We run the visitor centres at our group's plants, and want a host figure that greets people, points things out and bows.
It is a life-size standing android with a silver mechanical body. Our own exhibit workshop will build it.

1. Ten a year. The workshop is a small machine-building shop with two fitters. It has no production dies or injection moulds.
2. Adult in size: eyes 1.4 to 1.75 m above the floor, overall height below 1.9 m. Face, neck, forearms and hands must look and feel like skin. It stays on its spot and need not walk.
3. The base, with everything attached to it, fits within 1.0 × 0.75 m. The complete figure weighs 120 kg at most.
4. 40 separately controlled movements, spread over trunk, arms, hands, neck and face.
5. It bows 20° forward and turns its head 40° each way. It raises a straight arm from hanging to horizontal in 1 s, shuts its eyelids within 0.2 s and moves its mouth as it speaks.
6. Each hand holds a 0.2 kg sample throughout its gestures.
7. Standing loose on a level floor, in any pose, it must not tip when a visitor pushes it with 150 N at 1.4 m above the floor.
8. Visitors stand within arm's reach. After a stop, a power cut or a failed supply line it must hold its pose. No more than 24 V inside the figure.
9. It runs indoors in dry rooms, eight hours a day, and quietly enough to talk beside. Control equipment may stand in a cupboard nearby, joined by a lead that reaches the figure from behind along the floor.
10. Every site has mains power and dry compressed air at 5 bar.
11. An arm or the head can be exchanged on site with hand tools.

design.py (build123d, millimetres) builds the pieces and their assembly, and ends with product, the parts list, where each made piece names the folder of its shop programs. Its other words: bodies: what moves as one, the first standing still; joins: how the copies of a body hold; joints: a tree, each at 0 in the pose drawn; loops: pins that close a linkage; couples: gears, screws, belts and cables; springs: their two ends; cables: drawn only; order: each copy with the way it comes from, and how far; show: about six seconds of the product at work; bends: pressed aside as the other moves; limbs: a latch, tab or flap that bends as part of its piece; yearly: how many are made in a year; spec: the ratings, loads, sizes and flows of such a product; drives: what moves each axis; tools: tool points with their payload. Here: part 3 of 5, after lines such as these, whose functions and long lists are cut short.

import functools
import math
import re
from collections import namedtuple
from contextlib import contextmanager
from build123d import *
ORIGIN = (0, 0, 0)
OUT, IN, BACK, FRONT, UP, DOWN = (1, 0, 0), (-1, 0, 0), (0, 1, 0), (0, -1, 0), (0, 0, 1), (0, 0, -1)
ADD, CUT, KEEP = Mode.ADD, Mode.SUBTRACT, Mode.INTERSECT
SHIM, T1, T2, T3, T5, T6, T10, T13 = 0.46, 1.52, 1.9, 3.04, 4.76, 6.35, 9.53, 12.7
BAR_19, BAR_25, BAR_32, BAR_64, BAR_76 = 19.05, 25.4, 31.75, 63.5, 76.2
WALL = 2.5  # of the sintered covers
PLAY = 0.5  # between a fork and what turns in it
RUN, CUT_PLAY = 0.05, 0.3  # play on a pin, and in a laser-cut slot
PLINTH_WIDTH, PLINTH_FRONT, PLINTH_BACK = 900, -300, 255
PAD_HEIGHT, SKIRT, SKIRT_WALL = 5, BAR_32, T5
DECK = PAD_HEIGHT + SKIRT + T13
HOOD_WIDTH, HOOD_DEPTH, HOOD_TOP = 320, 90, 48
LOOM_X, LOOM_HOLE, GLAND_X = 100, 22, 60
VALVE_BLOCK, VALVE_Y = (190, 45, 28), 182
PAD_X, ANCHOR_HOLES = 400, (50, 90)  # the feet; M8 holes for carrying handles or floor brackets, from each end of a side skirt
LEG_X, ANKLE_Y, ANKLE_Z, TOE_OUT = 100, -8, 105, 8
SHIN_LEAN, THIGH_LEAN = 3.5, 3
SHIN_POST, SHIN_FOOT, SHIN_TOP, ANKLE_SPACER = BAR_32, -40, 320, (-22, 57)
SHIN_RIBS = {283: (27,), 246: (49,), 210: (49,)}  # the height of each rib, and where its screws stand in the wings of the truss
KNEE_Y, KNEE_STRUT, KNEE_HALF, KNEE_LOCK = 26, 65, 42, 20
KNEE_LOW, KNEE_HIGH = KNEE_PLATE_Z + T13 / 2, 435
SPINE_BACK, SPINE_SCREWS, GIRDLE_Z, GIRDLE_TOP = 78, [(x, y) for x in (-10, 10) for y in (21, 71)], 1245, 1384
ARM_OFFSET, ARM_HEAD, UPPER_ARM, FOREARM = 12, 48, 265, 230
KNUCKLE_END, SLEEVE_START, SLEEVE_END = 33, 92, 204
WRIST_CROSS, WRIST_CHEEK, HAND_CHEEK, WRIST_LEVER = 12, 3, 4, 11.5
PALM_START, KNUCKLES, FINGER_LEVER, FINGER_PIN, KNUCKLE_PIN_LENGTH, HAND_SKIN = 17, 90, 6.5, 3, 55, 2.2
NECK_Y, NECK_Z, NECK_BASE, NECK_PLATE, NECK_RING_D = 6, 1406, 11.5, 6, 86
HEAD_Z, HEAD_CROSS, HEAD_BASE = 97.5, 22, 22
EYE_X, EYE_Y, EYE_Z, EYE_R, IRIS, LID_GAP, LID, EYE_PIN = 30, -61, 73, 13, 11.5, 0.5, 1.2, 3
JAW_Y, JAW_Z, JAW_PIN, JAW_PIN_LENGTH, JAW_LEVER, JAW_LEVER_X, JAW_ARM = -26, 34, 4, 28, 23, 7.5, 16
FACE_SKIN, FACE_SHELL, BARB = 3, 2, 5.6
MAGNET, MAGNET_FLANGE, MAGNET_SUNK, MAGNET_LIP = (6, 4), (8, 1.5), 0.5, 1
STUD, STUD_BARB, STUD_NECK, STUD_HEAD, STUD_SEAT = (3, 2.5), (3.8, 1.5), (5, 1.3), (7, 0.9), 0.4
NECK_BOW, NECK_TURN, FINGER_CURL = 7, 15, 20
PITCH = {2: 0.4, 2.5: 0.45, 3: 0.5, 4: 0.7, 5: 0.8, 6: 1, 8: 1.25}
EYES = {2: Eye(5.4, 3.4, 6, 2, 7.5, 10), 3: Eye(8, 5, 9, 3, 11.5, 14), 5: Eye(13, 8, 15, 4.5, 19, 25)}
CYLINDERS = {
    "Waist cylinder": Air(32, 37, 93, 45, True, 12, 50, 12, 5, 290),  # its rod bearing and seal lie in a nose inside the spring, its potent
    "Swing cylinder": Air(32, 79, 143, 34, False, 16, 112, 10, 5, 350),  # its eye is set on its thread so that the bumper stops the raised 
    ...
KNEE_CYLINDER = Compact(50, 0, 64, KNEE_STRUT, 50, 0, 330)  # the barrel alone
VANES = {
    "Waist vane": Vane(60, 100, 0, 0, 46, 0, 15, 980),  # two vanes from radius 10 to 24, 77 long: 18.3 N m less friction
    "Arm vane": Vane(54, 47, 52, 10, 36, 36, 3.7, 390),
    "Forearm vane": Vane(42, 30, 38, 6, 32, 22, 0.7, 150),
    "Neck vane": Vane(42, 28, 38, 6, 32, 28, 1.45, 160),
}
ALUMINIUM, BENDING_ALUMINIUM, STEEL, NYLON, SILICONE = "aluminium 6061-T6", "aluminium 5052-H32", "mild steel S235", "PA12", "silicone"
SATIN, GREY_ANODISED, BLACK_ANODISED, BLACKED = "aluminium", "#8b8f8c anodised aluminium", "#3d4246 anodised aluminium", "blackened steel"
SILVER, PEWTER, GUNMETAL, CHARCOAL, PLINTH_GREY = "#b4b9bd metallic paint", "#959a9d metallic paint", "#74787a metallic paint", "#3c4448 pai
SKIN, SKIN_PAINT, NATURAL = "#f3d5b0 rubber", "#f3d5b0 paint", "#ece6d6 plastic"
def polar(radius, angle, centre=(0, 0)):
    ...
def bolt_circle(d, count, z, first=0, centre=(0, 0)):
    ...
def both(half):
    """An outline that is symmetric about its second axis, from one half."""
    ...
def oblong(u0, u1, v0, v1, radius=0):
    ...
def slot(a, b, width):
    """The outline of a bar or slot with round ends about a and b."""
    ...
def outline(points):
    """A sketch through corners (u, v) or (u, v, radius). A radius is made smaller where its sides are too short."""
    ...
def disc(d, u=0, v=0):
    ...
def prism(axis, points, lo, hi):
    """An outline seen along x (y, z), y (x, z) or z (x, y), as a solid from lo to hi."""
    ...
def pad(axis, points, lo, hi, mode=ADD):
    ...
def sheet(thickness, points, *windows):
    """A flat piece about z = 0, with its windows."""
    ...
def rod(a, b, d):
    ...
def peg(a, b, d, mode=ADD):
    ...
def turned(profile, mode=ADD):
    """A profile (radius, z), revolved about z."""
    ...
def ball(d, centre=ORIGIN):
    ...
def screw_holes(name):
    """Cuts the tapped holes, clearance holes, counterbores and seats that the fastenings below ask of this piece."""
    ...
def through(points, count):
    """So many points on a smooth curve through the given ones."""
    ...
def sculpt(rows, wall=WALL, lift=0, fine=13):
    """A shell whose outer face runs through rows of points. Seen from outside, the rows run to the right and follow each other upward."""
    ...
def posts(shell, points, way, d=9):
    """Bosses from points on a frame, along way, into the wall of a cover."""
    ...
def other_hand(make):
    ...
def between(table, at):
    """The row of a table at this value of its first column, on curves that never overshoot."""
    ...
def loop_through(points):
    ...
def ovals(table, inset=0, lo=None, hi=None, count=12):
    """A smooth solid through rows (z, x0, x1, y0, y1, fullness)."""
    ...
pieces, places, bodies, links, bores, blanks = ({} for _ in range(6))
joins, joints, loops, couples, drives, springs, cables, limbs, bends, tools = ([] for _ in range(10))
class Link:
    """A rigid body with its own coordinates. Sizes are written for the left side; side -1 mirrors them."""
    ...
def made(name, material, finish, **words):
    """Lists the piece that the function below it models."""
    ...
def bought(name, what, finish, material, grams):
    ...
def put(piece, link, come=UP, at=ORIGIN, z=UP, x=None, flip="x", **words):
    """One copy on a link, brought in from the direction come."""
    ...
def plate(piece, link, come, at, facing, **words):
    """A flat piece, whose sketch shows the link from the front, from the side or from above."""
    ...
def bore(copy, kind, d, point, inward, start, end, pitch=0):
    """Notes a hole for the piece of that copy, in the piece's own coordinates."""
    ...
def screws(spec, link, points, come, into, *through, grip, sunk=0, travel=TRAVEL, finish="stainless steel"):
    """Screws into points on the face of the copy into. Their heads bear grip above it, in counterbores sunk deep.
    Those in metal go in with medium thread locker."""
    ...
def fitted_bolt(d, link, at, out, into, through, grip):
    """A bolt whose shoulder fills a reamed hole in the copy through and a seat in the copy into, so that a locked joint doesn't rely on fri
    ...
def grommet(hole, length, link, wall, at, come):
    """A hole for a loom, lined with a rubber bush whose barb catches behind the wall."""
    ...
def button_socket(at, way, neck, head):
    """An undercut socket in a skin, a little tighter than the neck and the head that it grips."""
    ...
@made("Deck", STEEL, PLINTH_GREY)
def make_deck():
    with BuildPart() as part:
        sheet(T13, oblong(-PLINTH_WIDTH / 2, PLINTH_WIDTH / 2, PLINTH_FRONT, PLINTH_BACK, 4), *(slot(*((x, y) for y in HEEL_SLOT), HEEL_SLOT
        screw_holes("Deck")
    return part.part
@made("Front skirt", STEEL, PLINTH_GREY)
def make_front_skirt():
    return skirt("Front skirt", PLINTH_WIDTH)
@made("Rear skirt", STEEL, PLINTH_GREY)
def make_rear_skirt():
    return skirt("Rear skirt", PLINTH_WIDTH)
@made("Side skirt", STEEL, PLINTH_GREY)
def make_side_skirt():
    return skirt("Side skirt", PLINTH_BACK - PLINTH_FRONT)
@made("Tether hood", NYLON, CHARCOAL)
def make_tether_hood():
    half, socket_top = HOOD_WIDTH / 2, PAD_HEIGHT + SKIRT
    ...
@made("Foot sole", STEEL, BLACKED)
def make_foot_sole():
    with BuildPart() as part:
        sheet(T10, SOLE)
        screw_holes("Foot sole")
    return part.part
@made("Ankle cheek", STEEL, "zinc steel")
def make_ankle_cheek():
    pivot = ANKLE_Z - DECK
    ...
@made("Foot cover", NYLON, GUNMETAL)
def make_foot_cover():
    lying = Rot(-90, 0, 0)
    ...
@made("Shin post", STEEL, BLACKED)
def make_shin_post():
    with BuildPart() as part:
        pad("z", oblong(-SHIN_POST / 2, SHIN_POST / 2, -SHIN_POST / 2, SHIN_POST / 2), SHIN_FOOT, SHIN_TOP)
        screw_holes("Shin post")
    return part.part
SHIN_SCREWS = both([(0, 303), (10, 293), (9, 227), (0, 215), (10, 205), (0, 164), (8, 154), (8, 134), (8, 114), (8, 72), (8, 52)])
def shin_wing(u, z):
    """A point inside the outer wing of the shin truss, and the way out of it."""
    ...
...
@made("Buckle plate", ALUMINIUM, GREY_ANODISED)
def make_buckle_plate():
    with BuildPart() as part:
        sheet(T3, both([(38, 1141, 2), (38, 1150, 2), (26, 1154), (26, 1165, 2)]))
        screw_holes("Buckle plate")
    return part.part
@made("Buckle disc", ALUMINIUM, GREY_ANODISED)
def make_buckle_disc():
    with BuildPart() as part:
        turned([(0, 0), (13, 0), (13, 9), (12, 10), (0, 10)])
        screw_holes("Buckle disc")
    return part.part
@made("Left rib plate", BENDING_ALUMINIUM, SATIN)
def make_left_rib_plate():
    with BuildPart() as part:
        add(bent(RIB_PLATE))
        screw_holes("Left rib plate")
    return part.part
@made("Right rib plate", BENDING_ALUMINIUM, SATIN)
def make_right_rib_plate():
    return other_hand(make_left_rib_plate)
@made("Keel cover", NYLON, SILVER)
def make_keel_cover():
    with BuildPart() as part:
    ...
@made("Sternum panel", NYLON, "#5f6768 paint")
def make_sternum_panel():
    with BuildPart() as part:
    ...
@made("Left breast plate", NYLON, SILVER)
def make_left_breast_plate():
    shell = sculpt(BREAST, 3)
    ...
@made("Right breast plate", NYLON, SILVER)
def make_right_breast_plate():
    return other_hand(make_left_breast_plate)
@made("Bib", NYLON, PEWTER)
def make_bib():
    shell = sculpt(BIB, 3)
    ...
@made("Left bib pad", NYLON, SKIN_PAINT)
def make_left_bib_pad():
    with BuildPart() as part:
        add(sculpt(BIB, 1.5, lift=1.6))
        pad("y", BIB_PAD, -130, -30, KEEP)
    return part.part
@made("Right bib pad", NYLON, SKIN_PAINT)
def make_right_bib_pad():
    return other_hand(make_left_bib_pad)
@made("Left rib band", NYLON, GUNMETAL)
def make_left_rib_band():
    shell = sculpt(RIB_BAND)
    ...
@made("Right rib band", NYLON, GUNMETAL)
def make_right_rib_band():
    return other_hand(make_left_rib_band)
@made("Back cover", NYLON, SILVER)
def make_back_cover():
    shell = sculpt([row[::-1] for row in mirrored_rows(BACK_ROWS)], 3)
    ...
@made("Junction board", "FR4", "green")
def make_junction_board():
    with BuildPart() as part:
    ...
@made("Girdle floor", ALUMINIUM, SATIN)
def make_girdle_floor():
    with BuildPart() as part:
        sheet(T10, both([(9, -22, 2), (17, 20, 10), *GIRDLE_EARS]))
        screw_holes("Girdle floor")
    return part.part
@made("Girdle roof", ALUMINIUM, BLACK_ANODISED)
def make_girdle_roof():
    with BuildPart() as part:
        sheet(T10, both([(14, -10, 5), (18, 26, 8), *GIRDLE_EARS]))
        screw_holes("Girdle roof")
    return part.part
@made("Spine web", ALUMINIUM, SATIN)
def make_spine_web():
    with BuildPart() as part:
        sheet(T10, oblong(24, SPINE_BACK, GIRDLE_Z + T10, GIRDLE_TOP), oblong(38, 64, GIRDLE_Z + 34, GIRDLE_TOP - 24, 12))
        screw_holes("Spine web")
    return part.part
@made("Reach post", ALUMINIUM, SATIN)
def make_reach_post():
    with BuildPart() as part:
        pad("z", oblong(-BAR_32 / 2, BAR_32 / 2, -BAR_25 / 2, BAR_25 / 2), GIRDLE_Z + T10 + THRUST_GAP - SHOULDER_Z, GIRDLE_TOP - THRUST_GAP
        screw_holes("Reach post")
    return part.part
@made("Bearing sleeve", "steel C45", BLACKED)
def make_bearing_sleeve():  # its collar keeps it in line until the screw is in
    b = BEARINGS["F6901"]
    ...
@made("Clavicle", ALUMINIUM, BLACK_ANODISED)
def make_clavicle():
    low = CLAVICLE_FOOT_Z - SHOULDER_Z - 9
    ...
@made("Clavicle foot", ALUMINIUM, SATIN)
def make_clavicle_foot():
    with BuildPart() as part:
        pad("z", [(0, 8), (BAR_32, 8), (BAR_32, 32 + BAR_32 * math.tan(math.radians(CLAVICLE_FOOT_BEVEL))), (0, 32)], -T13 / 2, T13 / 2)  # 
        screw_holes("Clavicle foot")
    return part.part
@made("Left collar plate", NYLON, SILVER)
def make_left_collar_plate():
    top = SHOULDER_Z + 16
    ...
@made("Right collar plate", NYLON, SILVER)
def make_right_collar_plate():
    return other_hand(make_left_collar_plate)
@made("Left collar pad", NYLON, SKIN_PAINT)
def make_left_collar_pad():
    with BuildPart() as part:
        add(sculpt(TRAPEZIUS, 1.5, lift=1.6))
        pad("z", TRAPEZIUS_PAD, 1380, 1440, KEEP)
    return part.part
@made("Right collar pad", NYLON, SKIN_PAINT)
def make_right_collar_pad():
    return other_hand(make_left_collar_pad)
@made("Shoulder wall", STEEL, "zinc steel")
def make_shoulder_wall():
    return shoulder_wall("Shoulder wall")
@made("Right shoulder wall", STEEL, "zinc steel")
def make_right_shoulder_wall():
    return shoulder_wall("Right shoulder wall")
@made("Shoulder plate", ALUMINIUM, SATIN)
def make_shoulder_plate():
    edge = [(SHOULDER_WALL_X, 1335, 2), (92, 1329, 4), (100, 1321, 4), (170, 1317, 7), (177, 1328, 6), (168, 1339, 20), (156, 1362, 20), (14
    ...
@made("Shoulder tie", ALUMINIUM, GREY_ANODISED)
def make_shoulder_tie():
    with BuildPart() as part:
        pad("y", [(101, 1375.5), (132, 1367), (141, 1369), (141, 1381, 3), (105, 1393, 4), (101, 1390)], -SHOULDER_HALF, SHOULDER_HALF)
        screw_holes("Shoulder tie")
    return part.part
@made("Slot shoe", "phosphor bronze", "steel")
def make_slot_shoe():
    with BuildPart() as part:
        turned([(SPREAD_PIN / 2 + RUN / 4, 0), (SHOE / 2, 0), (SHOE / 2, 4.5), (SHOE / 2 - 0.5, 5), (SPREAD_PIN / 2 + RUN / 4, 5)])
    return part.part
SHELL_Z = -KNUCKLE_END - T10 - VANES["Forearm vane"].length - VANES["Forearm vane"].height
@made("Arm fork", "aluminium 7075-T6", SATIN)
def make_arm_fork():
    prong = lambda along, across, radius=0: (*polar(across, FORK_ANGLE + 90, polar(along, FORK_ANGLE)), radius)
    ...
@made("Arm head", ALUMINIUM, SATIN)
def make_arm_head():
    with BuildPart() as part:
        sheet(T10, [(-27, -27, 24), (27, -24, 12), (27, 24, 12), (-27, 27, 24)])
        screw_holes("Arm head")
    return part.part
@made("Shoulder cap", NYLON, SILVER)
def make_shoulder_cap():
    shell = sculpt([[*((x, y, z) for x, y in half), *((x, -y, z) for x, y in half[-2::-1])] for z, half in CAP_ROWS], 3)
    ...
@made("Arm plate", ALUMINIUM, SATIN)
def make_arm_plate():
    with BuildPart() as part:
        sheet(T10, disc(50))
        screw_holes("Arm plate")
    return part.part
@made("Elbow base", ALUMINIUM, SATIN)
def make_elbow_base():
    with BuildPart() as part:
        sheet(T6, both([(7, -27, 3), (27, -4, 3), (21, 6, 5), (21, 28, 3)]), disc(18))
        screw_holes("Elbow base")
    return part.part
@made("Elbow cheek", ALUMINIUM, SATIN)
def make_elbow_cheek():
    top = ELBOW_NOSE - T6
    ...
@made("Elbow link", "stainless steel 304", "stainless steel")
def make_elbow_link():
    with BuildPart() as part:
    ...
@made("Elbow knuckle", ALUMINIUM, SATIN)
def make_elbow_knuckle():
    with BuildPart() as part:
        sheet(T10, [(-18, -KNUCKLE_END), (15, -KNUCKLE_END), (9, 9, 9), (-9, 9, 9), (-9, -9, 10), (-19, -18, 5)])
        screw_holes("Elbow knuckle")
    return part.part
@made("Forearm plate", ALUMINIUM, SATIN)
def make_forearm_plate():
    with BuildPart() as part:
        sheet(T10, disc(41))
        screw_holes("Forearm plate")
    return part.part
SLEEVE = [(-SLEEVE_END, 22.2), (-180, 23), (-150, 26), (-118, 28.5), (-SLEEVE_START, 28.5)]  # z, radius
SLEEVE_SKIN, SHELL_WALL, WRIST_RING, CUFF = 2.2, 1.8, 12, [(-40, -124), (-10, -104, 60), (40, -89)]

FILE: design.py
def sleeve_body(inset, lo=-SLEEVE_END, hi=-SLEEVE_START):
    """The forearm's outer shape, less inset; it runs on straight to lo and hi."""
    line = [Vector(between(SLEEVE, z)[0] - inset, 0, z) for z in range(-SLEEVE_END, 1 - SLEEVE_START, 8)]
    corners = [line[-1], *([Vector(line[-1].X, 0, hi)] if hi > line[-1].Z else []), Vector(0, 0, hi), Vector(0, 0, lo), *([Vector(line[0].X, 0, lo)] if lo < line[0].Z else []), line[0]]
    return Solid.revolve(Face(Wire([Edge.make_spline(line), *(Edge.make_line(a, b) for a, b in zip(corners, corners[1:]))])), 360, Axis.Z)


@made("Left forearm shell", NYLON, SILVER)
def make_left_forearm_shell():
    rim = SLEEVE[-1][1] + 0.8
    with BuildPart() as part:
        turned([(0, SHELL_Z - 45), (rim, SHELL_Z - 45), (rim, SHELL_Z - 5, 4), (rim - 5, SHELL_Z), (0, SHELL_Z)])
        pad("y", [*CUFF, (40, -250), (-40, -250)], -40, 40, CUT)
        add(sleeve_body(SLEEVE_SKIN, -SLEEVE_END - 7, -SLEEVE_START + 1))
        add(sleeve_body(SLEEVE_SKIN + SHELL_WALL, -SLEEVE_END - 8, SHELL_Z - 4.5), mode=CUT)
        for s in (1, -1):
            pad("z", oblong(-4.5, 4.5, *sorted((s * (T10 / 2 + 0.2), s * (rim - 3)))), -SLEEVE_START - 1, SHELL_Z - 1)
        pad("x", oblong(-10, 10, SHELL_Z - 24, SHELL_Z - 6, 5), -40, -15, CUT)  # for the tubes
        screw_holes("Left forearm shell")
    return part.part


@made("Right forearm shell", NYLON, SILVER)
def make_right_forearm_shell():
    return other_hand(make_left_forearm_shell)


@made("Forearm sleeve", SILICONE, SKIN)
def make_forearm_sleeve():
    with BuildPart() as part:
        add(sleeve_body(0))
        add(sleeve_body(SLEEVE_SKIN, -SLEEVE_END - 1, 1 - SLEEVE_START), mode=CUT)
        pad("y", [*CUFF, (40, -250), (-40, -250)], -40, 40, KEEP)
    return part.part


RING_SEAT = SLEEVE[0][1] - SLEEVE_SKIN + 0.15


@made("Wrist ring", ALUMINIUM, BLACK_ANODISED)
def make_wrist_ring():
    seat, r = RING_SEAT, SLEEVE[0][1] + 0.8
    with BuildPart() as part:
        turned([(seat, 0), (r - 0.5, 0), (r, -0.5), (r, 3 - WRIST_RING), (r - 2, -WRIST_RING), (seat - 1, -WRIST_RING), (seat - 1, -7), (seat, -7)])
        screw_holes("Wrist ring")
    return part.part


WRIST_FOOT, BONE_BACK = (4, -103), -17.4
SCALLOP_D, SCALLOP_Z, SCALLOP_FLOOR, SCALLOP_NECK = 12.7, 10.5 - FOREARM, 3.5, 4  # the hand yoke's levers swing into these
SCALLOPS = [(SCALLOP_Z, s * (SCALLOP_NECK + SCALLOP_D) / 2) for s in (1, -1)]


@made("Forearm bone", ALUMINIUM, BLACK_ANODISED)
def make_forearm_bone():
    inner, top, end = WRIST_CROSS / 2 + PLAY, SHELL_Z - 4.5, -FOREARM - 5
    outer = inner + WRIST_CHEEK
    edge = [(-10, top), (10, top), (10, -107, 2), (-4, -107, 2), (-4, -196, 8), (outer, -210, 4), (outer, end), (inner, end), (inner, -FOREARM + 10, 2)]
    edge += [(-inner, -FOREARM + 10, 2), (-inner, end), (-outer, end), (-outer, -217, 2), (BONE_BACK, -212), (BONE_BACK, -202), (-13, -196, 4), (-13, -110, 10)]
    with BuildPart() as part:
        sheet(T10, edge)
        screw_holes("Forearm bone")
        for centre in SCALLOPS:
            pad("x", disc(SCALLOP_D, *centre), SCALLOP_FLOOR, outer, CUT)
    return part.part


@made("Wrist cross", "stainless steel 303", "stainless steel")
def make_wrist_cross():
    return cross_block("Wrist cross", WRIST_CROSS, 6)


@made("Hand yoke", ALUMINIUM, BLACK_ANODISED)
def make_hand_yoke():
    inner, crotch = WRIST_CROSS / 2 + PLAY, 5 - PALM_START
    with BuildPart() as part:
        pad("y", [(-9, -PALM_START), (9, -PALM_START), (9, -7, 3.3), (WRIST_LEVER + 3.2, -3.2, 3), (WRIST_LEVER + 3.2, 3, 3), (6, 3, 3.3), (2.3, 5.5, 5.5), (-5.5, 5.5, 5.5), (-5.5, -7, 3.3), (-9, crotch)], -inner - HAND_CHEEK, inner + HAND_CHEEK)
        pad("x", oblong(-inner, inner, crotch, 10), -20, 20, CUT)
        screw_holes("Hand yoke")
    return part.part


# The left hand hangs down z, its thumb toward -y and its palm toward -x
PALM = [(-113, -12, -5, -29, 27, 3), (-104, -14, 1.5, -34, 32, 3), (-92, -14.5, 9, -37, 35, 3), (-78, -15, 12.5, -40, 37, 2.9), (-60, -18, 14, -46, 37, 2.5), (-42, -20, 15.5, -42, 33, 2.3), (-26, -18, 16.5, -31, 28, 2.2), (-12, -17, 17, -25, 23, 2.1)]
FINGERS = [(-28, -0.09, 81, 1), (-9.5, -0.03, 89, 1), (9, -0.01, 83, 0.96), (26.5, -0.03, 68, 0.88)]  # y, fan, length, thickness
FINGER_SHAPE = [(-0.4, 5.5, 0), (-0.15, 8.8, 2), (0, 10, 10), (0.14, 9, FINGER_CURL), (0.34, 8.2, FINGER_CURL + 2), (0.5, 8.7, 36), (0.64, 7.6, 50), (0.78, 7.6, 57), (1, 6.3, 66)]  # share of the length, radius, heading
BONE_START = 8  # from the knuckles
THUMB = [(-2, -9, -34, 10), (-8, -27, -44, 14), (-16, -42, -61, 11.8), (-28, -51, -82, 9.8), (-43, -54, -103, 7.8)]  # x, y, z, radius


def on_finger(run, length=80):
    """x and z of a finger's middle line, so far from the knuckles."""
    steps = [polar(run / 20, -90 - between(FINGER_SHAPE, run * (k + 0.5) / 20 / length)[1]) for k in range(20)]
    return sum(x for x, _ in steps), sum(z for _, z in steps) - KNUCKLES


def digit(points, radii, inset):
    """A finger through points, with a round tip."""
    ways = [(points[min(k + 1, len(points) - 1)] - points[max(k - 1, 0)]).normalized() for k in range(len(points))]
    rings = [(p, way, r - inset) for p, way, r in zip(points, ways, radii)]
    tip = radii[-1] - inset
    rings += [(points[-1] + ways[-1] * tip * math.sin(a), ways[-1], tip * math.cos(a)) for a in (0.45, 0.85, 1.15, 1.38)]
    planes = [(Plane(p, Vector(1, 0.8, -0.5) - way * way.dot(Vector(1, 0.8, -0.5)), way), r) for p, way, r in rings]
    return Solid.make_loft([loop_through([plane.from_local_coords((*polar(r, 36 * k), 0)) for k in range(10)]) for plane, r in planes])


def finger_lines(start):
    """Points and radii along each finger."""
    for y, fan, length, thick in FINGERS:
        reach = length - FINGER_SHAPE[-1][1] * thick
        runs = [start + (reach - start) * k / 19 for k in range(20)]
        points = [Vector(on_finger(run, reach)[0], y + fan * run, on_finger(run, reach)[1]) for run in runs]
        yield points, [between(FINGER_SHAPE, run / reach)[0] * thick for run in runs]


@functools.cache
def fingers(inset, start):
    return [digit(points, radii, inset) for points, radii in finger_lines(start)]


@functools.cache
def thumb(inset):
    radii = [between([(k, row[3]) for k, row in enumerate(THUMB)], k / 4)[0] for k in range(17)]
    return digit(through([row[:3] for row in THUMB], 17), radii, inset)


@functools.cache
def hand_body():
    return ovals(PALM, count=20).fuse(*fingers(0, -24), thumb(0))


@functools.cache
def palm_room():
    return ovals(PALM, HAND_SKIN, -106, PALM[-1][0] + 1, 20)


@functools.cache
def hand_room():
    return palm_room().fuse(*fingers(HAND_SKIN, -20), thumb(HAND_SKIN))


@made("Left hand skin", SILICONE, SKIN)
def make_left_hand_skin():
    with BuildPart() as part:
        add(hand_body())
        add(hand_room(), mode=CUT)
    return part.part


@made("Right hand skin", SILICONE, SKIN)
def make_right_hand_skin():
    return other_hand(make_left_hand_skin)


FINGER_FOOT, FINGER_FACE, KNUCKLE_LUGS = (4, -31), 3, (-19, 19)
KNUCKLE = (-3, -KNUCKLES)
FINGER_HEAD = polar(FINGER_LEVER, 15, KNUCKLE)


@made("Left palm", NYLON, NATURAL)
def make_left_palm():
    x, z = FINGER_FOOT
    with BuildPart() as part:
        add(palm_room())
        pad("x", oblong(-60, 60, 11 - KNUCKLES, -PALM_START), -30, 30, KEEP)
        add(thumb(HAND_SKIN))
        pad("x", [(-8, -KNUCKLES), (8, -KNUCKLES), (8, z - 4), (FINGER_FACE, z - 4), (FINGER_FACE, z + 5), (-FINGER_FACE - CUT_PLAY, z + 5), (-FINGER_FACE - CUT_PLAY, z - 4), (-8, z - 4)], -9, 30, CUT)
        for s in (1, -1):
            peg((x, s * 8.5, z), (x, s * 60, z), 5, CUT)  # for the reamer and the punch
        peg((-6, 12, -PALM_START), (-6, 4, z - 14), 5, CUT)  # for the tubes
        for y in KNUCKLE_LUGS:
            pad("y", slot((KNUCKLE[0], 14 - KNUCKLES), KNUCKLE, 8), y - 2, y + 2)
        screw_holes("Left palm")
    return part.part


@made("Right palm", NYLON, NATURAL)
def make_right_palm():
    return other_hand(make_left_palm)


@made("Left finger bones", NYLON, NATURAL)
def make_left_finger_bones():  # the joints of a finger are one piece
    with BuildPart() as part:
        add(fingers(HAND_SKIN, BONE_START))
        peg((on_finger(10)[0] - 1, -29, on_finger(10)[1]), (on_finger(10)[0] - 1, 27, on_finger(10)[1]), 5)
        for y0, y1 in ((-30, -21.3), (-16.7, -FINGER_FACE - CUT_PLAY), (FINGER_FACE, 16.7), (21.3, 28)):
            pad("y", slot(KNUCKLE, (on_finger(10)[0] - 1, on_finger(10)[1]), 7), y0, y1)
        for y0, y1 in ((FINGER_FACE, 8.5), (-8.5, -FINGER_FACE - CUT_PLAY)):
            pad("y", slot(KNUCKLE, FINGER_HEAD, 6.5), y0, y1)
        screw_holes("Left finger bones")
    return part.part


@made("Right finger bones", NYLON, NATURAL)
def make_right_finger_bones():
    return other_hand(make_left_finger_bones)

# ================================================================ neck and head

NECK_TOP = NECK_BASE + NECK_PLATE
RING_Z = NECK_TOP + VANES["Neck vane"].length + VANES["Neck vane"].height
RING_FLOOR, NECK_HOLE, NECK_LEVER, HEAD_HORN, HEAD_BAR = 4, 12, 28, (30, -11), (45, 112)


@made("Neck block", ALUMINIUM, BLACK_ANODISED)
def make_neck_block():
    with BuildPart() as part:
        pad("x", both([(14, GIRDLE_TOP + T10 - NECK_Z), (14, -6), (7, 7, 5)]), -BAR_19 / 2, BAR_19 / 2)
        screw_holes("Neck block")
    return part.part


@made("Neck fork", ALUMINIUM, BLACK_ANODISED)
def make_neck_fork():
    inner = BAR_19 / 2 + PLAY
    with BuildPart() as part:
        pad("x", [(-11, -11, 10), (11, -11, 10), (11, NECK_BASE), (-11, NECK_BASE)], -inner - T6, inner + T6)
        pad("y", oblong(-inner, inner, -20, NECK_BASE), -20, 20, CUT)
        pad("z", both([(10, -NECK_LEVER, 4), (33, -8, 6), (33, 8, 6), (14, 23, 6)]), NECK_BASE, NECK_TOP)
        screw_holes("Neck fork")
    return part.part


COLLAR = [(10, -54, 54, -56, 50, 2.3), (18, -61, 61, -55, 54, 2.3), (28, -64, 64, -51, 57, 2.2), (37, -55, 55, -47, 51, 2.1), (45, -46, 46, -45, 46, 2), (RING_Z - 1, -44, 44, -44, 44, 2)]
COLLAR_EDGE = [(-70, 11), (-50, 12, 10), (-36, 20, 30), (0, 24, 60), (70, 16), (70, 60), (-70, 60)]
NECK_SKIN_EDGE, NECK_SKIN, NECK_STUDS = both([(20, 15, 8), (30, 30, 40), (41, RING_Z - 2, 1)]), 2, [(-17, 41), (17, 41), (0, 23)]
COLLAR_SCREWS, COLLAR_SEAT = (50, 55.5), 30


def barbed(root, tip):
    """A skin's stud along y, with a ball that catches behind its hole."""
    return Plane(tip, z_dir=BACK) * Solid.revolve(Plane.XZ * (outline(oblong(0, 2.1, root.Y - tip.Y, 0)) + (disc(BARB) & outline(oblong(0, BARB, -BARB, BARB)))).face(), 360, Axis.Z)


def neck_studs(d):
    return [rod((x, front_of(COLLAR, x, z) - NECK_SKIN / 2, z), (x, front_of(COLLAR, x, z) + 5, z), d) for x, z in NECK_STUDS]


def neck_barbs():
    return [barbed(*(Vector(x, front_of(COLLAR, x, z) + depth, z) for depth in (-NECK_SKIN / 2, 6.2))) for x, z in NECK_STUDS]


def front_of(table, x, z):
    x0, x1, y0, y1, n = between(table, z)
    return (y0 + y1 - (y1 - y0) * (1 - abs(x / x1) ** n) ** (1 / n)) / 2


@made("Collar", NYLON, SILVER)
def make_collar():
    with BuildPart() as part:
        add(ovals(COLLAR))
        add(ovals(COLLAR, 3.5, COLLAR[0][0] - 0.1, COLLAR[-1][0] + 0.1), mode=CUT)
        pad("x", COLLAR_EDGE, -80, 80, KEEP)
        for s in (1, -1):
            pad("y", [(s * x, z) for x, z in ((46.5, COLLAR_SEAT), (61.5, COLLAR_SEAT), (53.5, 36.5), (46.5, 41.5))], -5, 5)
        add(neck_studs(4), mode=CUT)
        screw_holes("Collar")
    return part.part


@made("Collar stay", NYLON, CHARCOAL)
def make_collar_stay():
    with BuildPart() as part:
        pad("y", [(23, NECK_TOP), (36, NECK_TOP), (59, 25), (59, COLLAR_SEAT), (46, COLLAR_SEAT), (35, NECK_TOP + 3), (23, NECK_TOP + 3)], -6, 6)
        screw_holes("Collar stay")
    return part.part

@made("Neck skin", SILICONE, SKIN)
def make_neck_skin():
    with BuildPart() as part:
        add(ovals(COLLAR, -NECK_SKIN))
        pad("y", NECK_SKIN_EDGE, -80, -10, KEEP)
        add(ovals(COLLAR), mode=CUT)
        add(neck_barbs())
    return part.part


@made("Neck ring", ALUMINIUM, BLACK_ANODISED)
def make_neck_ring():
    r = NECK_RING_D / 2
    with BuildPart() as part:
        turned([(7, 0), (r - 1, 0), (r, 1), (r, 8), (r - 1, 9), (r - 3, 9), (r - 3, RING_FLOOR), (7, RING_FLOOR)])
        screw_holes("Neck ring")
    return part.part


@made("Neck cage", NYLON, CHARCOAL)
def make_neck_cage():
    r, top = NECK_RING_D / 2 - 3.1, 22
    with BuildPart() as part:
        turned(oblong(r - WALL, r, 0, top))
        pad("x", [(-r - 1, 8), (-28, 10, 10), (-8, top - 1, 10), (14, top - 1, 5), (22, 8, 3), (r + 1, 8), (r + 1, top + 1), (-r - 1, top + 1)], -50, 50, CUT)
        pad("x", oblong(-10, 10, 8, 16, 2), -50, 50, CUT)
    return part.part


@made("Neck yoke", ALUMINIUM, BLACK_ANODISED)
def make_neck_yoke():
    foot, inner, (y, z) = RING_Z + RING_FLOOR - HEAD_Z, HEAD_CROSS / 2 + PLAY, HEAD_HORN
    with BuildPart() as part:
        pad("x", [(-20, foot), (20, foot), (20, z - 12, 5), (y + 5, z - 5, 4), (y + 5, z + 5, 5), (8.5, -5, 5), (8.5, 8.5, 8.5), (-8.5, 8.5, 8.5), (-8.5, foot + 20, 10), (-20, foot + 7)], -inner - T6, inner + T6)
        pad("y", oblong(-inner, inner, foot + 6, 20), -30, 50, CUT)
        screw_holes("Neck yoke")
    return part.part


@made("Head cross", "stainless steel 303", "stainless steel")
def make_head_cross():
    return cross_block("Head cross", HEAD_CROSS, 10)


@made("Head yoke", ALUMINIUM, BLACK_ANODISED)
def make_head_yoke():
    with BuildPart() as part:
        fork(HEAD_CROSS / 2, T6, 8.5, 15, HEAD_BASE)
        screw_holes("Head yoke")
    return part.part


SHELL_SCREWS, CAP_SCREWS = [(0, -72, 34), (0, -66, 130)], [(0, 8, 172), (0, 31, 166)]
TILT_FOOT, UPPER_FOOT, LOWER_FOOT, JAW_FOOT = (-38, 141), (6, 88), (6, 59), (-13, 99)


@made("Head spine", ALUMINIUM, SATIN)
def make_head_spine():
    edge = [(-19, HEAD_BASE), (19, HEAD_BASE), (HEAD_BAR[0], 70, 30), (HEAD_BAR[0], 166, 2), (24, 166, 2), (18, 172), (-10, 172, 4), (-66, 138, 4), (-66, 124, 2), (-52, 124, 3), (-47, 136, 2)]
    edge += [(-28, 136, 4), (-18, 87, 3), (-6, 87, 2), (-5, 93, 1), (1, 93, 1), (2, 44, 4), (-67, 44, 3), (-69, 59, 3), (EYE_Y + 8, EYE_Z + 1, 5), (EYE_Y - 1, EYE_Z + 7, 5), (-76, 63, 4), (-72, 40), (-72, 27, 2), (-24, 27, 3)]
    with BuildPart() as part:
        sheet(T6, edge, oblong(14, 33, 58, 104, 9))
        screw_holes("Head spine")
    return part.part


@made("Head bar", ALUMINIUM, SATIN)
def make_head_bar():
    with BuildPart() as part:
        pad("x", oblong(0, T13, -BAR_19 / 2, BAR_19 / 2), -18, 18)
        screw_holes("Head bar")
    return part.part


# The eye module, about the axis through both eyes; angles count up from the front
TILT_LEVER, LID_LEVER, UPPER_LID, LOWER_LID, UPPER_ARM_ANGLE, LOWER_ARM_ANGLE = 23, 14, (24, 84), (-58, -27), 106, -100
CARRIER_LUG, UPPER_LUG, LOWER_LUG, SERVO_SCREWS = (3.4, 6.2), (6.5, 9.3), (9.6, 12.4), (7.5, 13.5)


def about_eyes(radius, angle):
    return polar(radius, 180 - angle)


@made("Eye carrier", NYLON, NATURAL)
def make_eye_carrier():
    with BuildPart() as part:
        for s in (1, -1):
            pad("x", slot((0, 0), (10, 0), 7), *sorted(s * x for x in CARRIER_LUG))
        pad("x", [(v, u) for u, v in both([(3.5, 8.5), (4.3, 13), (4.3, 16), (3.05, 16), (3.05, 14)])], -16.5, 16.5)  # its channel locates the tabs of the servos
        pad("x", slot((13, 0), (TILT_LEVER, 0), 6.5), -3, 3)
        screw_holes("Eye carrier")
    return part.part


def eyelids(name, sector, lug, arm_angle, bridge_angle, bridge_from):
    inside = EYE_R + LID_GAP
    with BuildPart() as part:
        add([Pos(x, 0, 0) * Rot(0, 90, 0) * ball(2 * (inside + LID)) for x in (-EYE_X, EYE_X)])
        pad("x", [(0, 0), *(about_eyes(25, a) for a in (sector[0], sum(sector) / 2, sector[1]))], -EYE_X - 12.5, EYE_X + 12.5, KEEP)
        pad("x", disc(14), -60, 60, CUT)
        for s in (1, -1):
            peg((s * bridge_from, *about_eyes(11.5, bridge_angle)), (s * (EYE_X - 7), *about_eyes(11.5, bridge_angle)), 3.5)
            for reach, angle, width in ((11.5, bridge_angle, 4), (LID_LEVER, arm_angle, 5.5)):
                pad("x", slot((0, 0), about_eyes(reach, angle), width), *sorted(s * x for x in lug))
            pad("x", disc(7), *sorted(s * x for x in lug))
        peg((-lug[0] - 1, *about_eyes(LID_LEVER, arm_angle)), (lug[0] + 1, *about_eyes(LID_LEVER, arm_angle)), 5)
        add([Pos(x, 0, 0) * Rot(0, 90, 0) * ball(2 * inside) for x in (-EYE_X, EYE_X)], mode=CUT)
        screw_holes(name)
    return part.part


@made("Upper lids", NYLON, SKIN_PAINT)
def make_upper_lids():
    return eyelids("Upper lids", UPPER_LID, UPPER_LUG, UPPER_ARM_ANGLE, 70, UPPER_LUG[0] + 1)


@made("Lower lids", NYLON, SKIN_PAINT)
def make_lower_lids():
    return eyelids("Lower lids", LOWER_LID, LOWER_LUG, LOWER_ARM_ANGLE, -45, LOWER_LUG[0] + 1)


@made("Eyeball", "resin", "white paint")
def make_eyeball():
    with BuildPart() as part:
        Sphere(EYE_R)
        Sphere(EYE_R - 1.5, mode=CUT)
        pad("y", disc(18), -EYE_R + 1, -8.5)
        pad("x", oblong(-9, -5.7, 3.6, 7.9), -3.5, 3.5)
        Sphere(EYE_R, mode=KEEP)
        pad("y", oblong(-20, 20, -20, 20), 2, 20, CUT)
        pad("y", disc(IRIS + 0.1), -20, 2.6 - EYE_R, CUT)
        pad("x", oblong(-9, 0, 5.35, 7.05), -2.05, 2.05, CUT)
        pad("y", slot((-3.5, 0), (3.5, 0), 3), -EYE_R, 0, CUT)  # for the camera's lead
    return part.part


# The head, from the cross in the neck: z, front, back, half width, fullness
HEAD = [
    (-29, -72, -60, 7, 2), (-26, -79, -51, 17, 2), (-20, -84, -34, 28, 2), (-10, -86, -10, 41, 2), (0, -87, 15, 51, 2.05), (11, -89, 38, 59, 2.1),
    (25, -89, 58, 66, 2.2), (40, -88, 72, 70, 2.35), (55, -86, 82, 72, 2.45), (73, -84, 88, 73, 2.5), (92, -86, 92, 75, 2.5), (115, -86, 93, 76, 2.4),
    (140, -80, 88, 73, 2.3), (160, -69, 78, 64, 2.2), (175, -53, 64, 51, 2.1), (186, -32, 46, 34, 2), (192, -10, 26, 15, 2), (193, 4, 12, 4, 2),
]
# Swellings of the face: x, z, spread across, spread in height, rise. The first three shape the shell under the skin too
SWELLINGS = [
    (28, 75, 17, 13, -5), (30, 95, 24, 9, 0.8), (40, 44, 19, 18, 2.5),
    (11.5, 41, 5.5, 5, 6), (6, 37.5, 3.2, 2.2, -2.5), (0, 15, 16, 4, 4.2), (0, 6.5, 14, 4, 4.6), (0, 11, 21, 1.7, -2.4), (0, 25, 3.5, 7, -0.8), (24, 11, 4.5, 5, -1.2), (0, -3, 15, 4.5, -1.6), (0, -15, 16, 9, 2.2),
]
NOSE = [(31, 0, 9), (36, 5, 8.5), (41, 14, 8.5), (45, 16.5, 8.5), (53, 12.5, 8), (64, 6.5, 8), (74, 2.5, 8), (86, 0, 9)]  # z, rise, spread
FACE_ROWS = [(0, -29), (4, -25), (10, -13), (16, -1), (44, 44), (62, 92), (70, 128), (78, 168), (82, 183)]  # the sections lie closest under the chin, and close at the mouth
HAIRLINE = [(-64, -45), (-52, -22), (-14, 2), (4, 18), (4, 84), (-8, 102, 30), (-26, 142, 80), (-55, 167, 40), (-76, 205)]
CHIN_STUDS = [(-28, -6), (0, -3), (28, -6)]  # degrees from the middle, z
EYE_ROOM, MOUTH = EYE_R + LID_GAP + LID + 0.4, ((-21, 11), (21, 11), 1.2)
FACE_STUDS = [(0, 108), (-44, 124), (44, 124), (-54, 62), (54, 62)]
PULLS = {"brow": (24, 104, 0), "cheek": (42, 42, 15), "lip": (27, 18, 40)}  # x, z, degrees outward from upright in which the skin is drawn along the shell
PULL_BORE, PULL_STROKE, PULL_BODY, PULL_DEPTH = 8, 5, (15, 11), 6.5
PULL_BOSS, PULL_BOSS_D = MAGNET_FLANGE[1] - MAGNET_SUNK + MAGNET_LIP, MAGNET_FLANGE[0] + 3


def head_point(angle, z, inset=0, swellings=SWELLINGS[:3]):
    """A point of the head's surface, so far round from the front."""
    low, high = HEAD[0][0], HEAD[-1][0]
    front, back, half, n = between(HEAD, low + (z - low - inset) * (high - low) / (high - low - 2 * inset))
    deep, half = (back - front) / 2, half * (1 - inset / 76)
    across, along = math.sin(angle), math.cos(angle)
    r = (abs(across / half) ** n + abs(along / (deep * (1 - inset / 88))) ** n) ** (-1 / n)
    x, y = r * across, (front + back) / 2 * (1 - inset / 70) - r * along
    if along <= 0:
        return Vector(x, y, z)
    bell = lambda offset, spread: math.exp(-((offset / spread) ** 2))
    rise = sum(h * bell(z - at, tall) * sum(bell(x - u, wide) for u in {side, -side}) for side, at, wide, tall, h in swellings)
    if swellings is SWELLINGS:
        ridge, spread = between(NOSE, z)
        y -= rise + ridge * bell(x, spread)
        lid = EYE_Y - math.sqrt(max((EYE_ROOM + 1.6) ** 2 - (abs(x) - EYE_X) ** 2 - (z - EYE_Z) ** 2, 0))
        return Vector(x, y - math.log(1 + math.exp(y - lid)) * (lid < EYE_Y), z)
    return Vector(x, y - rise, z)


@functools.cache
def head_body(inset=0):
    """The head up to the crown: with all its features, or plain and so much smaller."""
    count = 24 if inset else 72
    turns = [t - (0.4 if inset else 0.66) * math.sin(t) for t in (math.pi * (2 * k / count - 1) for k in range(count))]
    if inset:
        levels = [between([(0, HEAD[0][0] + inset), (2, -19), (6, 12), (20, 150), (24, 180)], k)[0] for k in range(25)]
    else:
        levels = [between(FACE_ROWS, k)[0] for k in range(FACE_ROWS[-1][0] + 1)]
    return Solid.make_loft([loop_through([head_point(a, z, inset, SWELLINGS[:3] if inset else SWELLINGS) for a in turns]) for z in levels])


def face_patch(rows, count):
    """A shell that lies under the skin, through rows (z, degrees to each side)."""
    spans = [(z, math.radians(between(rows, z)[0])) for z in (rows[0][0] + (rows[-1][0] - rows[0][0]) * k / (count - 1) for k in range(count))]
    return sculpt([[head_point(span * k / 5, z, FACE_SKIN) for k in range(-5, 6)] for z, span in spans], FACE_SHELL, -0.2, 2 * count - 1)


def on_skull(origin, way):
    """Where a line from inside the head leaves it."""
    near, far = 0, 200
    for _ in range(20):
        p = origin + way * (near + far) / 2
        front, back, half, n = between(HEAD, p.Z)
        inside = p.Z < HEAD[-1][0] and abs(p.X / half) ** n + abs((2 * p.Y - front - back) / (back - front)) ** n < 1
        near, far = ((near + far) / 2, far) if inside else (near, (near + far) / 2)
    return p


SKULL_ARCHES = [(-12, 16, 112), (-3, 16, 101), (6, 16, 88), (14, 16, 74), (23, 17, 58), (33, 20, 42), (44, 24, 26)]  # y and z of an arch's feet, its slope


def skull(wall, lift):
    arches = [(Vector(0, y, z) + Vector(0, *polar(1, slope)) * share, Vector(0, *polar(1, slope))) for (y, z, slope), share in zip(SKULL_ARCHES, (75, 75, 75, 70, 58, 42, 22))]
    feet = [on_skull(Vector(0, y, z), Vector(OUT)) for y, z, _ in SKULL_ARCHES]
    reaches = [math.degrees(math.atan2(foot.X, (foot - centre).dot(up))) for foot, (centre, up) in zip(feet, arches)]
    return sculpt([[on_skull(centre, Vector(OUT) * polar(1, reach * k / 6)[1] + up * polar(1, reach * k / 6)[0]) for k in range(-6, 7)] for (centre, up), reach in zip(arches, reaches)], wall, lift)


def under_skin(x, z):
    """The point of the skin's inner face that lies at x and z."""
    return min((head_point(math.radians(k / 2), z, FACE_SKIN) for k in range(-160, 161)), key=lambda p: abs(p.X - x))


def face_side(back=0):
    """All that lies in front of the hairline, moved back by so much."""
    return prism("x", [*((y + back, *rest) for y, *rest in HAIRLINE), (-140, 205), (-140, -45)], -120, 120)


def into_head(x, z):
    """The way square through the skin at x and z."""
    return (under_skin(x, z + 3) - under_skin(x, z - 3)).cross(under_skin(x + 3, z) - under_skin(x - 3, z)).normalized()


@functools.cache
def pull_plane(kind, side):
    """On the skin's inner face: x is the way of the stroke, z leads into the head."""
    x, z, lean = PULLS[kind]
    inward = into_head(side * x, z)
    outward, upward = polar(1, 90 - lean)
    return Plane(under_skin(side * x, z), Vector(-upward, 0, side * outward).cross(-inward), inward)


def pull_planes():
    return [pull_plane(kind, side) for kind in PULLS for side in (1, -1)]


def face_studs(d):
    return [rod(under_skin(x, z) + (0, -8, 0), under_skin(x, z) + (0, 6, 0), d) for x, z in FACE_STUDS]


def behind_shell(x, z):
    """The middle of a stud's barb, just behind the slanting shell."""
    at = under_skin(x, z)
    slant = (under_skin(x + 1, z) - under_skin(x - 1, z)).cross(under_skin(x, z + 1) - under_skin(x, z - 1)).normalized()
    return at + (0, (FACE_SHELL + BARB / 2) / abs(slant.Y), 0)


def chin_studs():
    """Where the studs sit on the jaw, square to it."""
    for angle, z in CHIN_STUDS:
        at, beside, above = (Vector(head_point(math.radians(angle + turn), z + rise, FACE_SKIN)) for turn, rise in ((0, 0), (0.1, 0), (0, 0.1)))
        way = (beside - at).cross(above - at).normalized()
        yield at - way * STUD_SEAT, way


def eye_windows():
    almond = [(-14, -1.5, 0.8), (-7, -6.5, 12), (6, -6.5, 12), (15.5, 0.5, 0.8), (7, 6, 12), (-7, 6, 12)]
    return [prism("y", [(s * (EYE_X + u), EYE_Z + v, r) for u, v, r in almond], -100, EYE_Y) for s in (1, -1)]


def eye_rooms():
    return [Pos(x, EYE_Y, EYE_Z) * Rot(0, 0, 90) * ball(2 * EYE_ROOM) for x in (-EYE_X, EYE_X)]


EAR_AT = Pos(66, -6, 52) * Rot(0, 9, 0) * Rot(0, 0, -32)


@functools.cache
def ears():
    with BuildPart() as ear:
        pad("x", [(-4, -22), (6, -29, 8), (16, -23, 12), (29, 6, 30), (29, 29, 14), (8, 29, 10), (-4, 14)], -1, 5)
        fillet(ear.faces().sort_by(Axis.X)[-1].edges().filter_by(lambda e: e.center().Y > 1), 2)
        pad("x", [(11, -12, 3), (15, -12, 5), (24, 7, 25), (24, 24, 10), (12, 23, 6), (14, 6, 6), (8, 0, 3)], 2.6, 6, CUT)
    left = (EAR_AT * ear.part.solid()).cut(prism("z", [(50, HAIRLINE[3][0] - 0.5), (73.3, HAIRLINE[3][0] - 0.5), (73.3, 40), (50, 40)], 0, 100)).solid()
    return [left, left.mirror(Plane.YZ)]


@functools.cache
def face_room():
    """The hollow of the face skin, which leaves it its studs, its sockets and the bosses that grip its magnets."""
    bosses = [plane * rod((0, 0, -FACE_SKIN), (0, 0, PULL_BOSS), PULL_BOSS_D) for plane in pull_planes()]
    sockets = [button_socket(plane.origin + plane.z_dir * PULL_BOSS, -plane.z_dir, (MAGNET[0], MAGNET_LIP), MAGNET_FLANGE) for plane in pull_planes()]
    sockets += [button_socket(at, way, STUD_NECK, STUD_HEAD) for at, way in chin_studs()]
    studs = [barbed(under_skin(x, z) + (0, -8, 0), behind_shell(x, z)) for x, z in FACE_STUDS]
    return head_body(FACE_SKIN).cut(*bosses, *studs).fuse(*sockets)


def face_openings():
    return [*eye_windows(), prism("y", slot(*MOUTH), -110, -60)]


@made("Face skin", SILICONE, SKIN)
def make_face_skin():
    with BuildPart() as part:
        add(head_body())
        add(face_side(), mode=KEEP)
        add(ears())
        add(face_room(), mode=CUT)
        add(eye_rooms(), mode=CUT)
        add(face_openings(), mode=CUT)
    return part.part


@made("Face shell", NYLON, NATURAL)
def make_face_shell():
    end, half = (size / 2 + 0.05 for size in PULL_BODY)
    reach = end + PULL_STROKE + 2.5
    with BuildPart() as part:
        add([plane * prism("z", oblong(-end - 2, end, -half - 2.5, half + 2.5, 2), -3, PULL_DEPTH + 8) for plane in pull_planes()])
        add([rod((x, -100, z), (x, y, z), 11) for x, y, z in SHELL_SCREWS])
        add(head_body(FACE_SKIN + 1.2), mode=KEEP)
        add(face_patch([(7, 72), (25, 88), (85, 84), (125, 66), (154, 40)], 14))
        for s in (1, -1):
            pad("y", oblong(*sorted((s * 9, s * 49)), EYE_Z - 17, EYE_Z + 18, 14), -100, -30, CUT)
        pad("y", oblong(-17, 17, 0, MOUTH[0][1] + 4, 3), -100, -70, CUT)
        for room in (
            prism("z", slot((0, 0), (PULL_STROKE, 0), PULL_BOSS_D + 1), -4, PULL_DEPTH - 2),  # the skin's boss slides here
            prism("z", oblong(-5.5, reach, -4.6, 4.6), PULL_DEPTH - 2.1, PULL_DEPTH + 1),  # the table
            prism("z", oblong(-end, reach, -half, half), PULL_DEPTH, PULL_DEPTH + 12),  # the cylinder's seat
        ):
            add([plane * room for plane in pull_planes()], mode=CUT)
        add(face_studs(4), mode=CUT)
        screw_holes("Face shell")
    return part.part


JAW_HEAD = (JAW_Y + JAW_LEVER, JAW_Z - 1)


@made("Jaw", NYLON, NATURAL)
def make_jaw():
    cheek = JAW_LEVER_X + EYES[CYLINDERS["Jaw cylinder"].screw].length + CUT_PLAY
    with BuildPart() as part:
        for s in (1, -1):
            pad("x", slot((JAW_Y, JAW_Z), (-88, -12), JAW_ARM), *sorted((s * 3.5, s * JAW_LEVER_X)))
        pad("x", slot((JAW_Y, JAW_Z), JAW_HEAD, 9), -cheek - 4, -3.5)
        pad("x", oblong(JAW_HEAD[0] - 8, JAW_HEAD[0] + 8, JAW_Z - 8, JAW_Z + 8), -cheek, -JAW_LEVER_X, CUT)
        add(head_body(FACE_SKIN + 1.2), mode=KEEP)
        add(face_patch([(-20, 60), (3, 40)], 4))
        for at, way in chin_studs():
            peg(at - way * STUD[1], at - way, STUD_NECK[0] + 1)
            peg(at - way * (STUD[1] + 1), at, STUD[0] + 0.1, CUT)
            peg(at, at + way * 2, STUD_NECK[0] + 0.4, CUT)
        screw_holes("Jaw")
    return part.part


SKULL_WALL, SKULL_BAND = 2.5, 17
SKULL_SEAM, SKULL_SCREWS, SKULL_WAY = ((-20, 150), (50, 118), 1.2), [(28, -17.5, 133), (23, -23, 138)], Vector(0.75, -0.38, 0.55).normalized()
NAPE = [(-100, -50), (-100, 22), (10, 22), (50, 30, 30), (110, 60), (110, -50)]


def band_screws(side):
    """Where the screws of the skull band enter the cap, and the way that they come from."""
    way = Vector(side * SKULL_WAY.X, SKULL_WAY.Y, SKULL_WAY.Z)
    return [on_skull(Vector(side * x, y, z), way) - way * 1.4 for x, y, z in SKULL_SCREWS], way


@made("Skull cap", NYLON, PEWTER)
def make_skull_cap():
    shell = skull(SKULL_WALL, -1.4)
    with BuildPart() as part:
        add(shell)
        add(face_side(0.6), mode=CUT)
        pad("x", NAPE, -90, 90, CUT)
        add(skull(1, -1) & prism("x", slot(*SKULL_SEAM), -90, 90), mode=CUT)
        posts(shell, CAP_SCREWS, UP, 10)
        for points, way in map(band_screws, (1, -1)):
            add([rod(at - way * 6, at - way, 5.5) for at in points])
        screw_holes("Skull cap")
    return part.part


@made("Skull band", NYLON, GUNMETAL, flexible=True)
def make_skull_band():
    with BuildPart() as part:
        add(skull(1.5, 0.2))
        add(face_side(SKULL_BAND), mode=KEEP)
        add(face_side(0.6), mode=CUT)
        pad("x", oblong(-100, 100, -50, HAIRLINE[4][1] + 1), -90, 90, CUT)
        screw_holes("Skull band")
    return part.part

# ================================================================ how it goes together

ground = Link("ground")
waist, waist_cross, chest, breast = (ground.child(name) for name in ("waist", "waist cross", "chest", "breast"))


def lying(z, thickness=T10):
    return 0, 0, z + thickness / 2


def shin_frame(side):
    return side.child("ground", (LEG_X, ANKLE_Y, ANKLE_Z), OUT, SHIN_LEAN)


def thigh_frame(side):
    return shin_frame(side).child("ground", (0, KNEE_Y, KNEE_HIGH), OUT, THIGH_LEAN - SHIN_LEAN)

def fit_plinth():
    middle, z = (PLINTH_FRONT + PLINTH_BACK) / 2, PAD_HEIGHT + SKIRT / 2
    deck = plate("Deck", ground, UP, lying(DECK - T13, T13), UP)
    front = put("Front skirt", ground, DOWN, (0, PLINTH_FRONT + SKIRT / 2, z), UP, IN)
    rear = put("Rear skirt", ground, DOWN, (0, PLINTH_BACK - SKIRT / 2, z))
    sides = [put("Side skirt", side, DOWN, (PLINTH_WIDTH / 2 - SKIRT / 2, middle, z), UP, FRONT) for side in ground.sides()]
    joins.extend([tube, deck, "weld"] for tube in (front, rear, *sides))  # stitch welds inside
    pieces["Rubber foot"] = {"bought": "FOOT 30x5", "finish": "black rubber"}
    liner = bought("Heel grommet", "oval rubber grommet for a 26 x 74 mm slot in 12.7 mm plate", "black rubber", "EPDM rubber", 4.5)
    for side, tube in zip(ground.sides(), sides):
        grommet(LOOM_HOLE, SKIRT, side, rear, (LOOM_X, PLINTH_BACK - SKIRT, z), FRONT)
        joins.append([put(liner, side, UP, (LOOM_X, 0, DECK), travel=T13 + 8), deck, "snap"])
        for edge, s, rail in ((PLINTH_FRONT, 1, front), (PLINTH_BACK, -1, rear)):
            joins.append([put("Rubber foot", side, DOWN, (PAD_X, edge + s * SKIRT / 2, PAD_HEIGHT)), rail, "glue"])
            for along in ANCHOR_HOLES:
                bore(tube, "tap", 8, side.point((PLINTH_WIDTH / 2, edge + s * along, z)), side.way(IN), -0.3, SKIRT + 0.3, PITCH[8])
        valves = put(bought("Blocking valves", "block of 38 pilot-operated check valves with one pilot port, 0.7 MPa", "aluminium", ALUMINIUM, 520), side, DOWN, (LOOM_X, VALVE_Y, DECK - T13))
        screws("ISO4762 M4x30", side, [(LOOM_X + x, VALVE_Y, DECK - T13) for x in (-52, 52)], DOWN, deck, valves, grip=25, sunk=4)
    socket = put(bought("Tether socket", "multi-coupling for 78 air lines and 36 contacts, with cable glands", "black plastic", "PA6-GF30", 420), ground, BACK, (0, PLINTH_BACK, z))
    screws("ISO4762 M4x20", ground, [(x, PLINTH_BACK, z) for x in (-36, 36)], BACK, rear, socket, grip=15, sunk=31)
    hood = put("Tether hood", ground, UP, (0, PLINTH_BACK, 0))
    screws("ISO7380 M3x16", ground, [(22 * k, PLINTH_BACK + 24, PAD_HEIGHT + SKIRT) for k in range(-2, 3)], UP, socket, hood, grip=HOOD_TOP - PAD_HEIGHT - SKIRT)
    return deck


def fit_shank(side):
    foot = side.child("ground", (LEG_X, ANKLE_Y, DECK))
    toes = foot.child("ground", ORIGIN, UP, TOE_OUT)
    shin = shin_frame(side)
    half, face = SHIN_POST / 2, -SHIN_POST / 2 - T2
    sole = plate("Foot sole", toes, UP, lying(0), UP)
    cheeks = []
    for s in (1, -1):
        cheek = plate("Ankle cheek", foot, UP, (s * (half + T6 / 2), 0, 0), OUT)
        points = [(s * (half + T6 / 2), y, T10) for y in (-22, 0, 24)]
        screws("ISO4762 M4x16", foot, points, DOWN, cheek, sole, grip=T10)
        for point in points:  # the heads stand in the deck, and locate the foot
            bore("Deck-1", "clear", 7.5, foot.point(point), Vector(DOWN), T10 - 1, T10 + T13 + 1)
        cheeks.append(cheek)
    post = put("Shin post", shin)
    for s, cheek in zip((1, -1), cheeks):
        fitted_bolt(8, shin, (s * half, 0, 0), (s, 0, 0), post, cheek, T6)  # the ankle's pivot
        fitted_bolt(6, shin, (s * half, 0, -28), (s, 0, 0), post, cheek, T6)  # and its locking bolt
    y, z = ANKLE_SPACER
    bar = put(bought("Ankle spacer", f"round standoff 8 x {SHIN_POST}, tapped M4 at both ends", "stainless steel", "stainless steel 303", 10), foot, FRONT, (0, y, z), flip="y")
    for s, cheek in zip((1, -1), cheeks):
        screws("ISO7380 M4x12", foot, [(s * half, y, z)], (s, 0, 0), bar, cheek, grip=T6)
    screws("ISO7380 M8x10", shin, [(0, -half, -19)], FRONT, post, grip=0)
    head = put("Shin head", shin, UP, lying(SHIN_TOP))
    screws("ISO4762 M6x20", shin, [(x, y, SHIN_TOP) for x, y in ((0, 9.5), (-8.5, 0), (8.5, 0))], UP, post, head, grip=3, sunk=7)
    ribs = [(put("Shin rib", shin, BACK, (0, 0, z)), z, spots) for z, spots in SHIN_RIBS.items()]
    truss = put("Shin truss", shin, FRONT, (0, -half, 0), FRONT)
    strip = put("Shin strip", shin, FRONT, (0, face - T3 / 2, 0), FRONT)
    screws("ISO7380 M3x10", shin, [(x, -half, z) for x, z in SHIN_SCREWS], FRONT, post, strip, truss, grip=T2 + T3)
    screws("ISO7380 M3x10", shin, [(x, -half, SHIN_TOP + T10 / 2) for x in (-9, 9)], FRONT, head, strip, truss, grip=T2 + T3)
    for s in (1, -1):
        for into, z, spots in ((head, SHIN_TOP + T10 / 2, (28, 52)), *ribs):
            wing = [shin_wing(u, z) for u in spots]
            screws("ISO7380 M3x8", shin, [(s * at.X, at.Y, at.Z) for at, _ in wing], (s * wing[0][1].X, wing[0][1].Y, 0), into, truss, grip=T2)
    strut = put(bought("Knee cylinder", f"barrel profile for compact cylinders of {KNEE_CYLINDER.bore} bore, cut and faced to {KNEE_STRUT}", "aluminium", "aluminium 6063-T6", KNEE_CYLINDER.grams), shin, UP, (0, KNEE_Y, SHIN_TOP + T10))
    top = put("Knee plate", shin, UP, (0, KNEE_Y, KNEE_LOW))
    screws("ISO4762 M5x80", shin, bolt_circle(KNEE_CYLINDER.bolts * math.sqrt(2), 4, SHIN_TOP + T10, 0, (0, KNEE_Y)), UP, head, top, strut, grip=KNEE_STRUT + 7, sunk=6)
    return shin, toes, sole, post, top
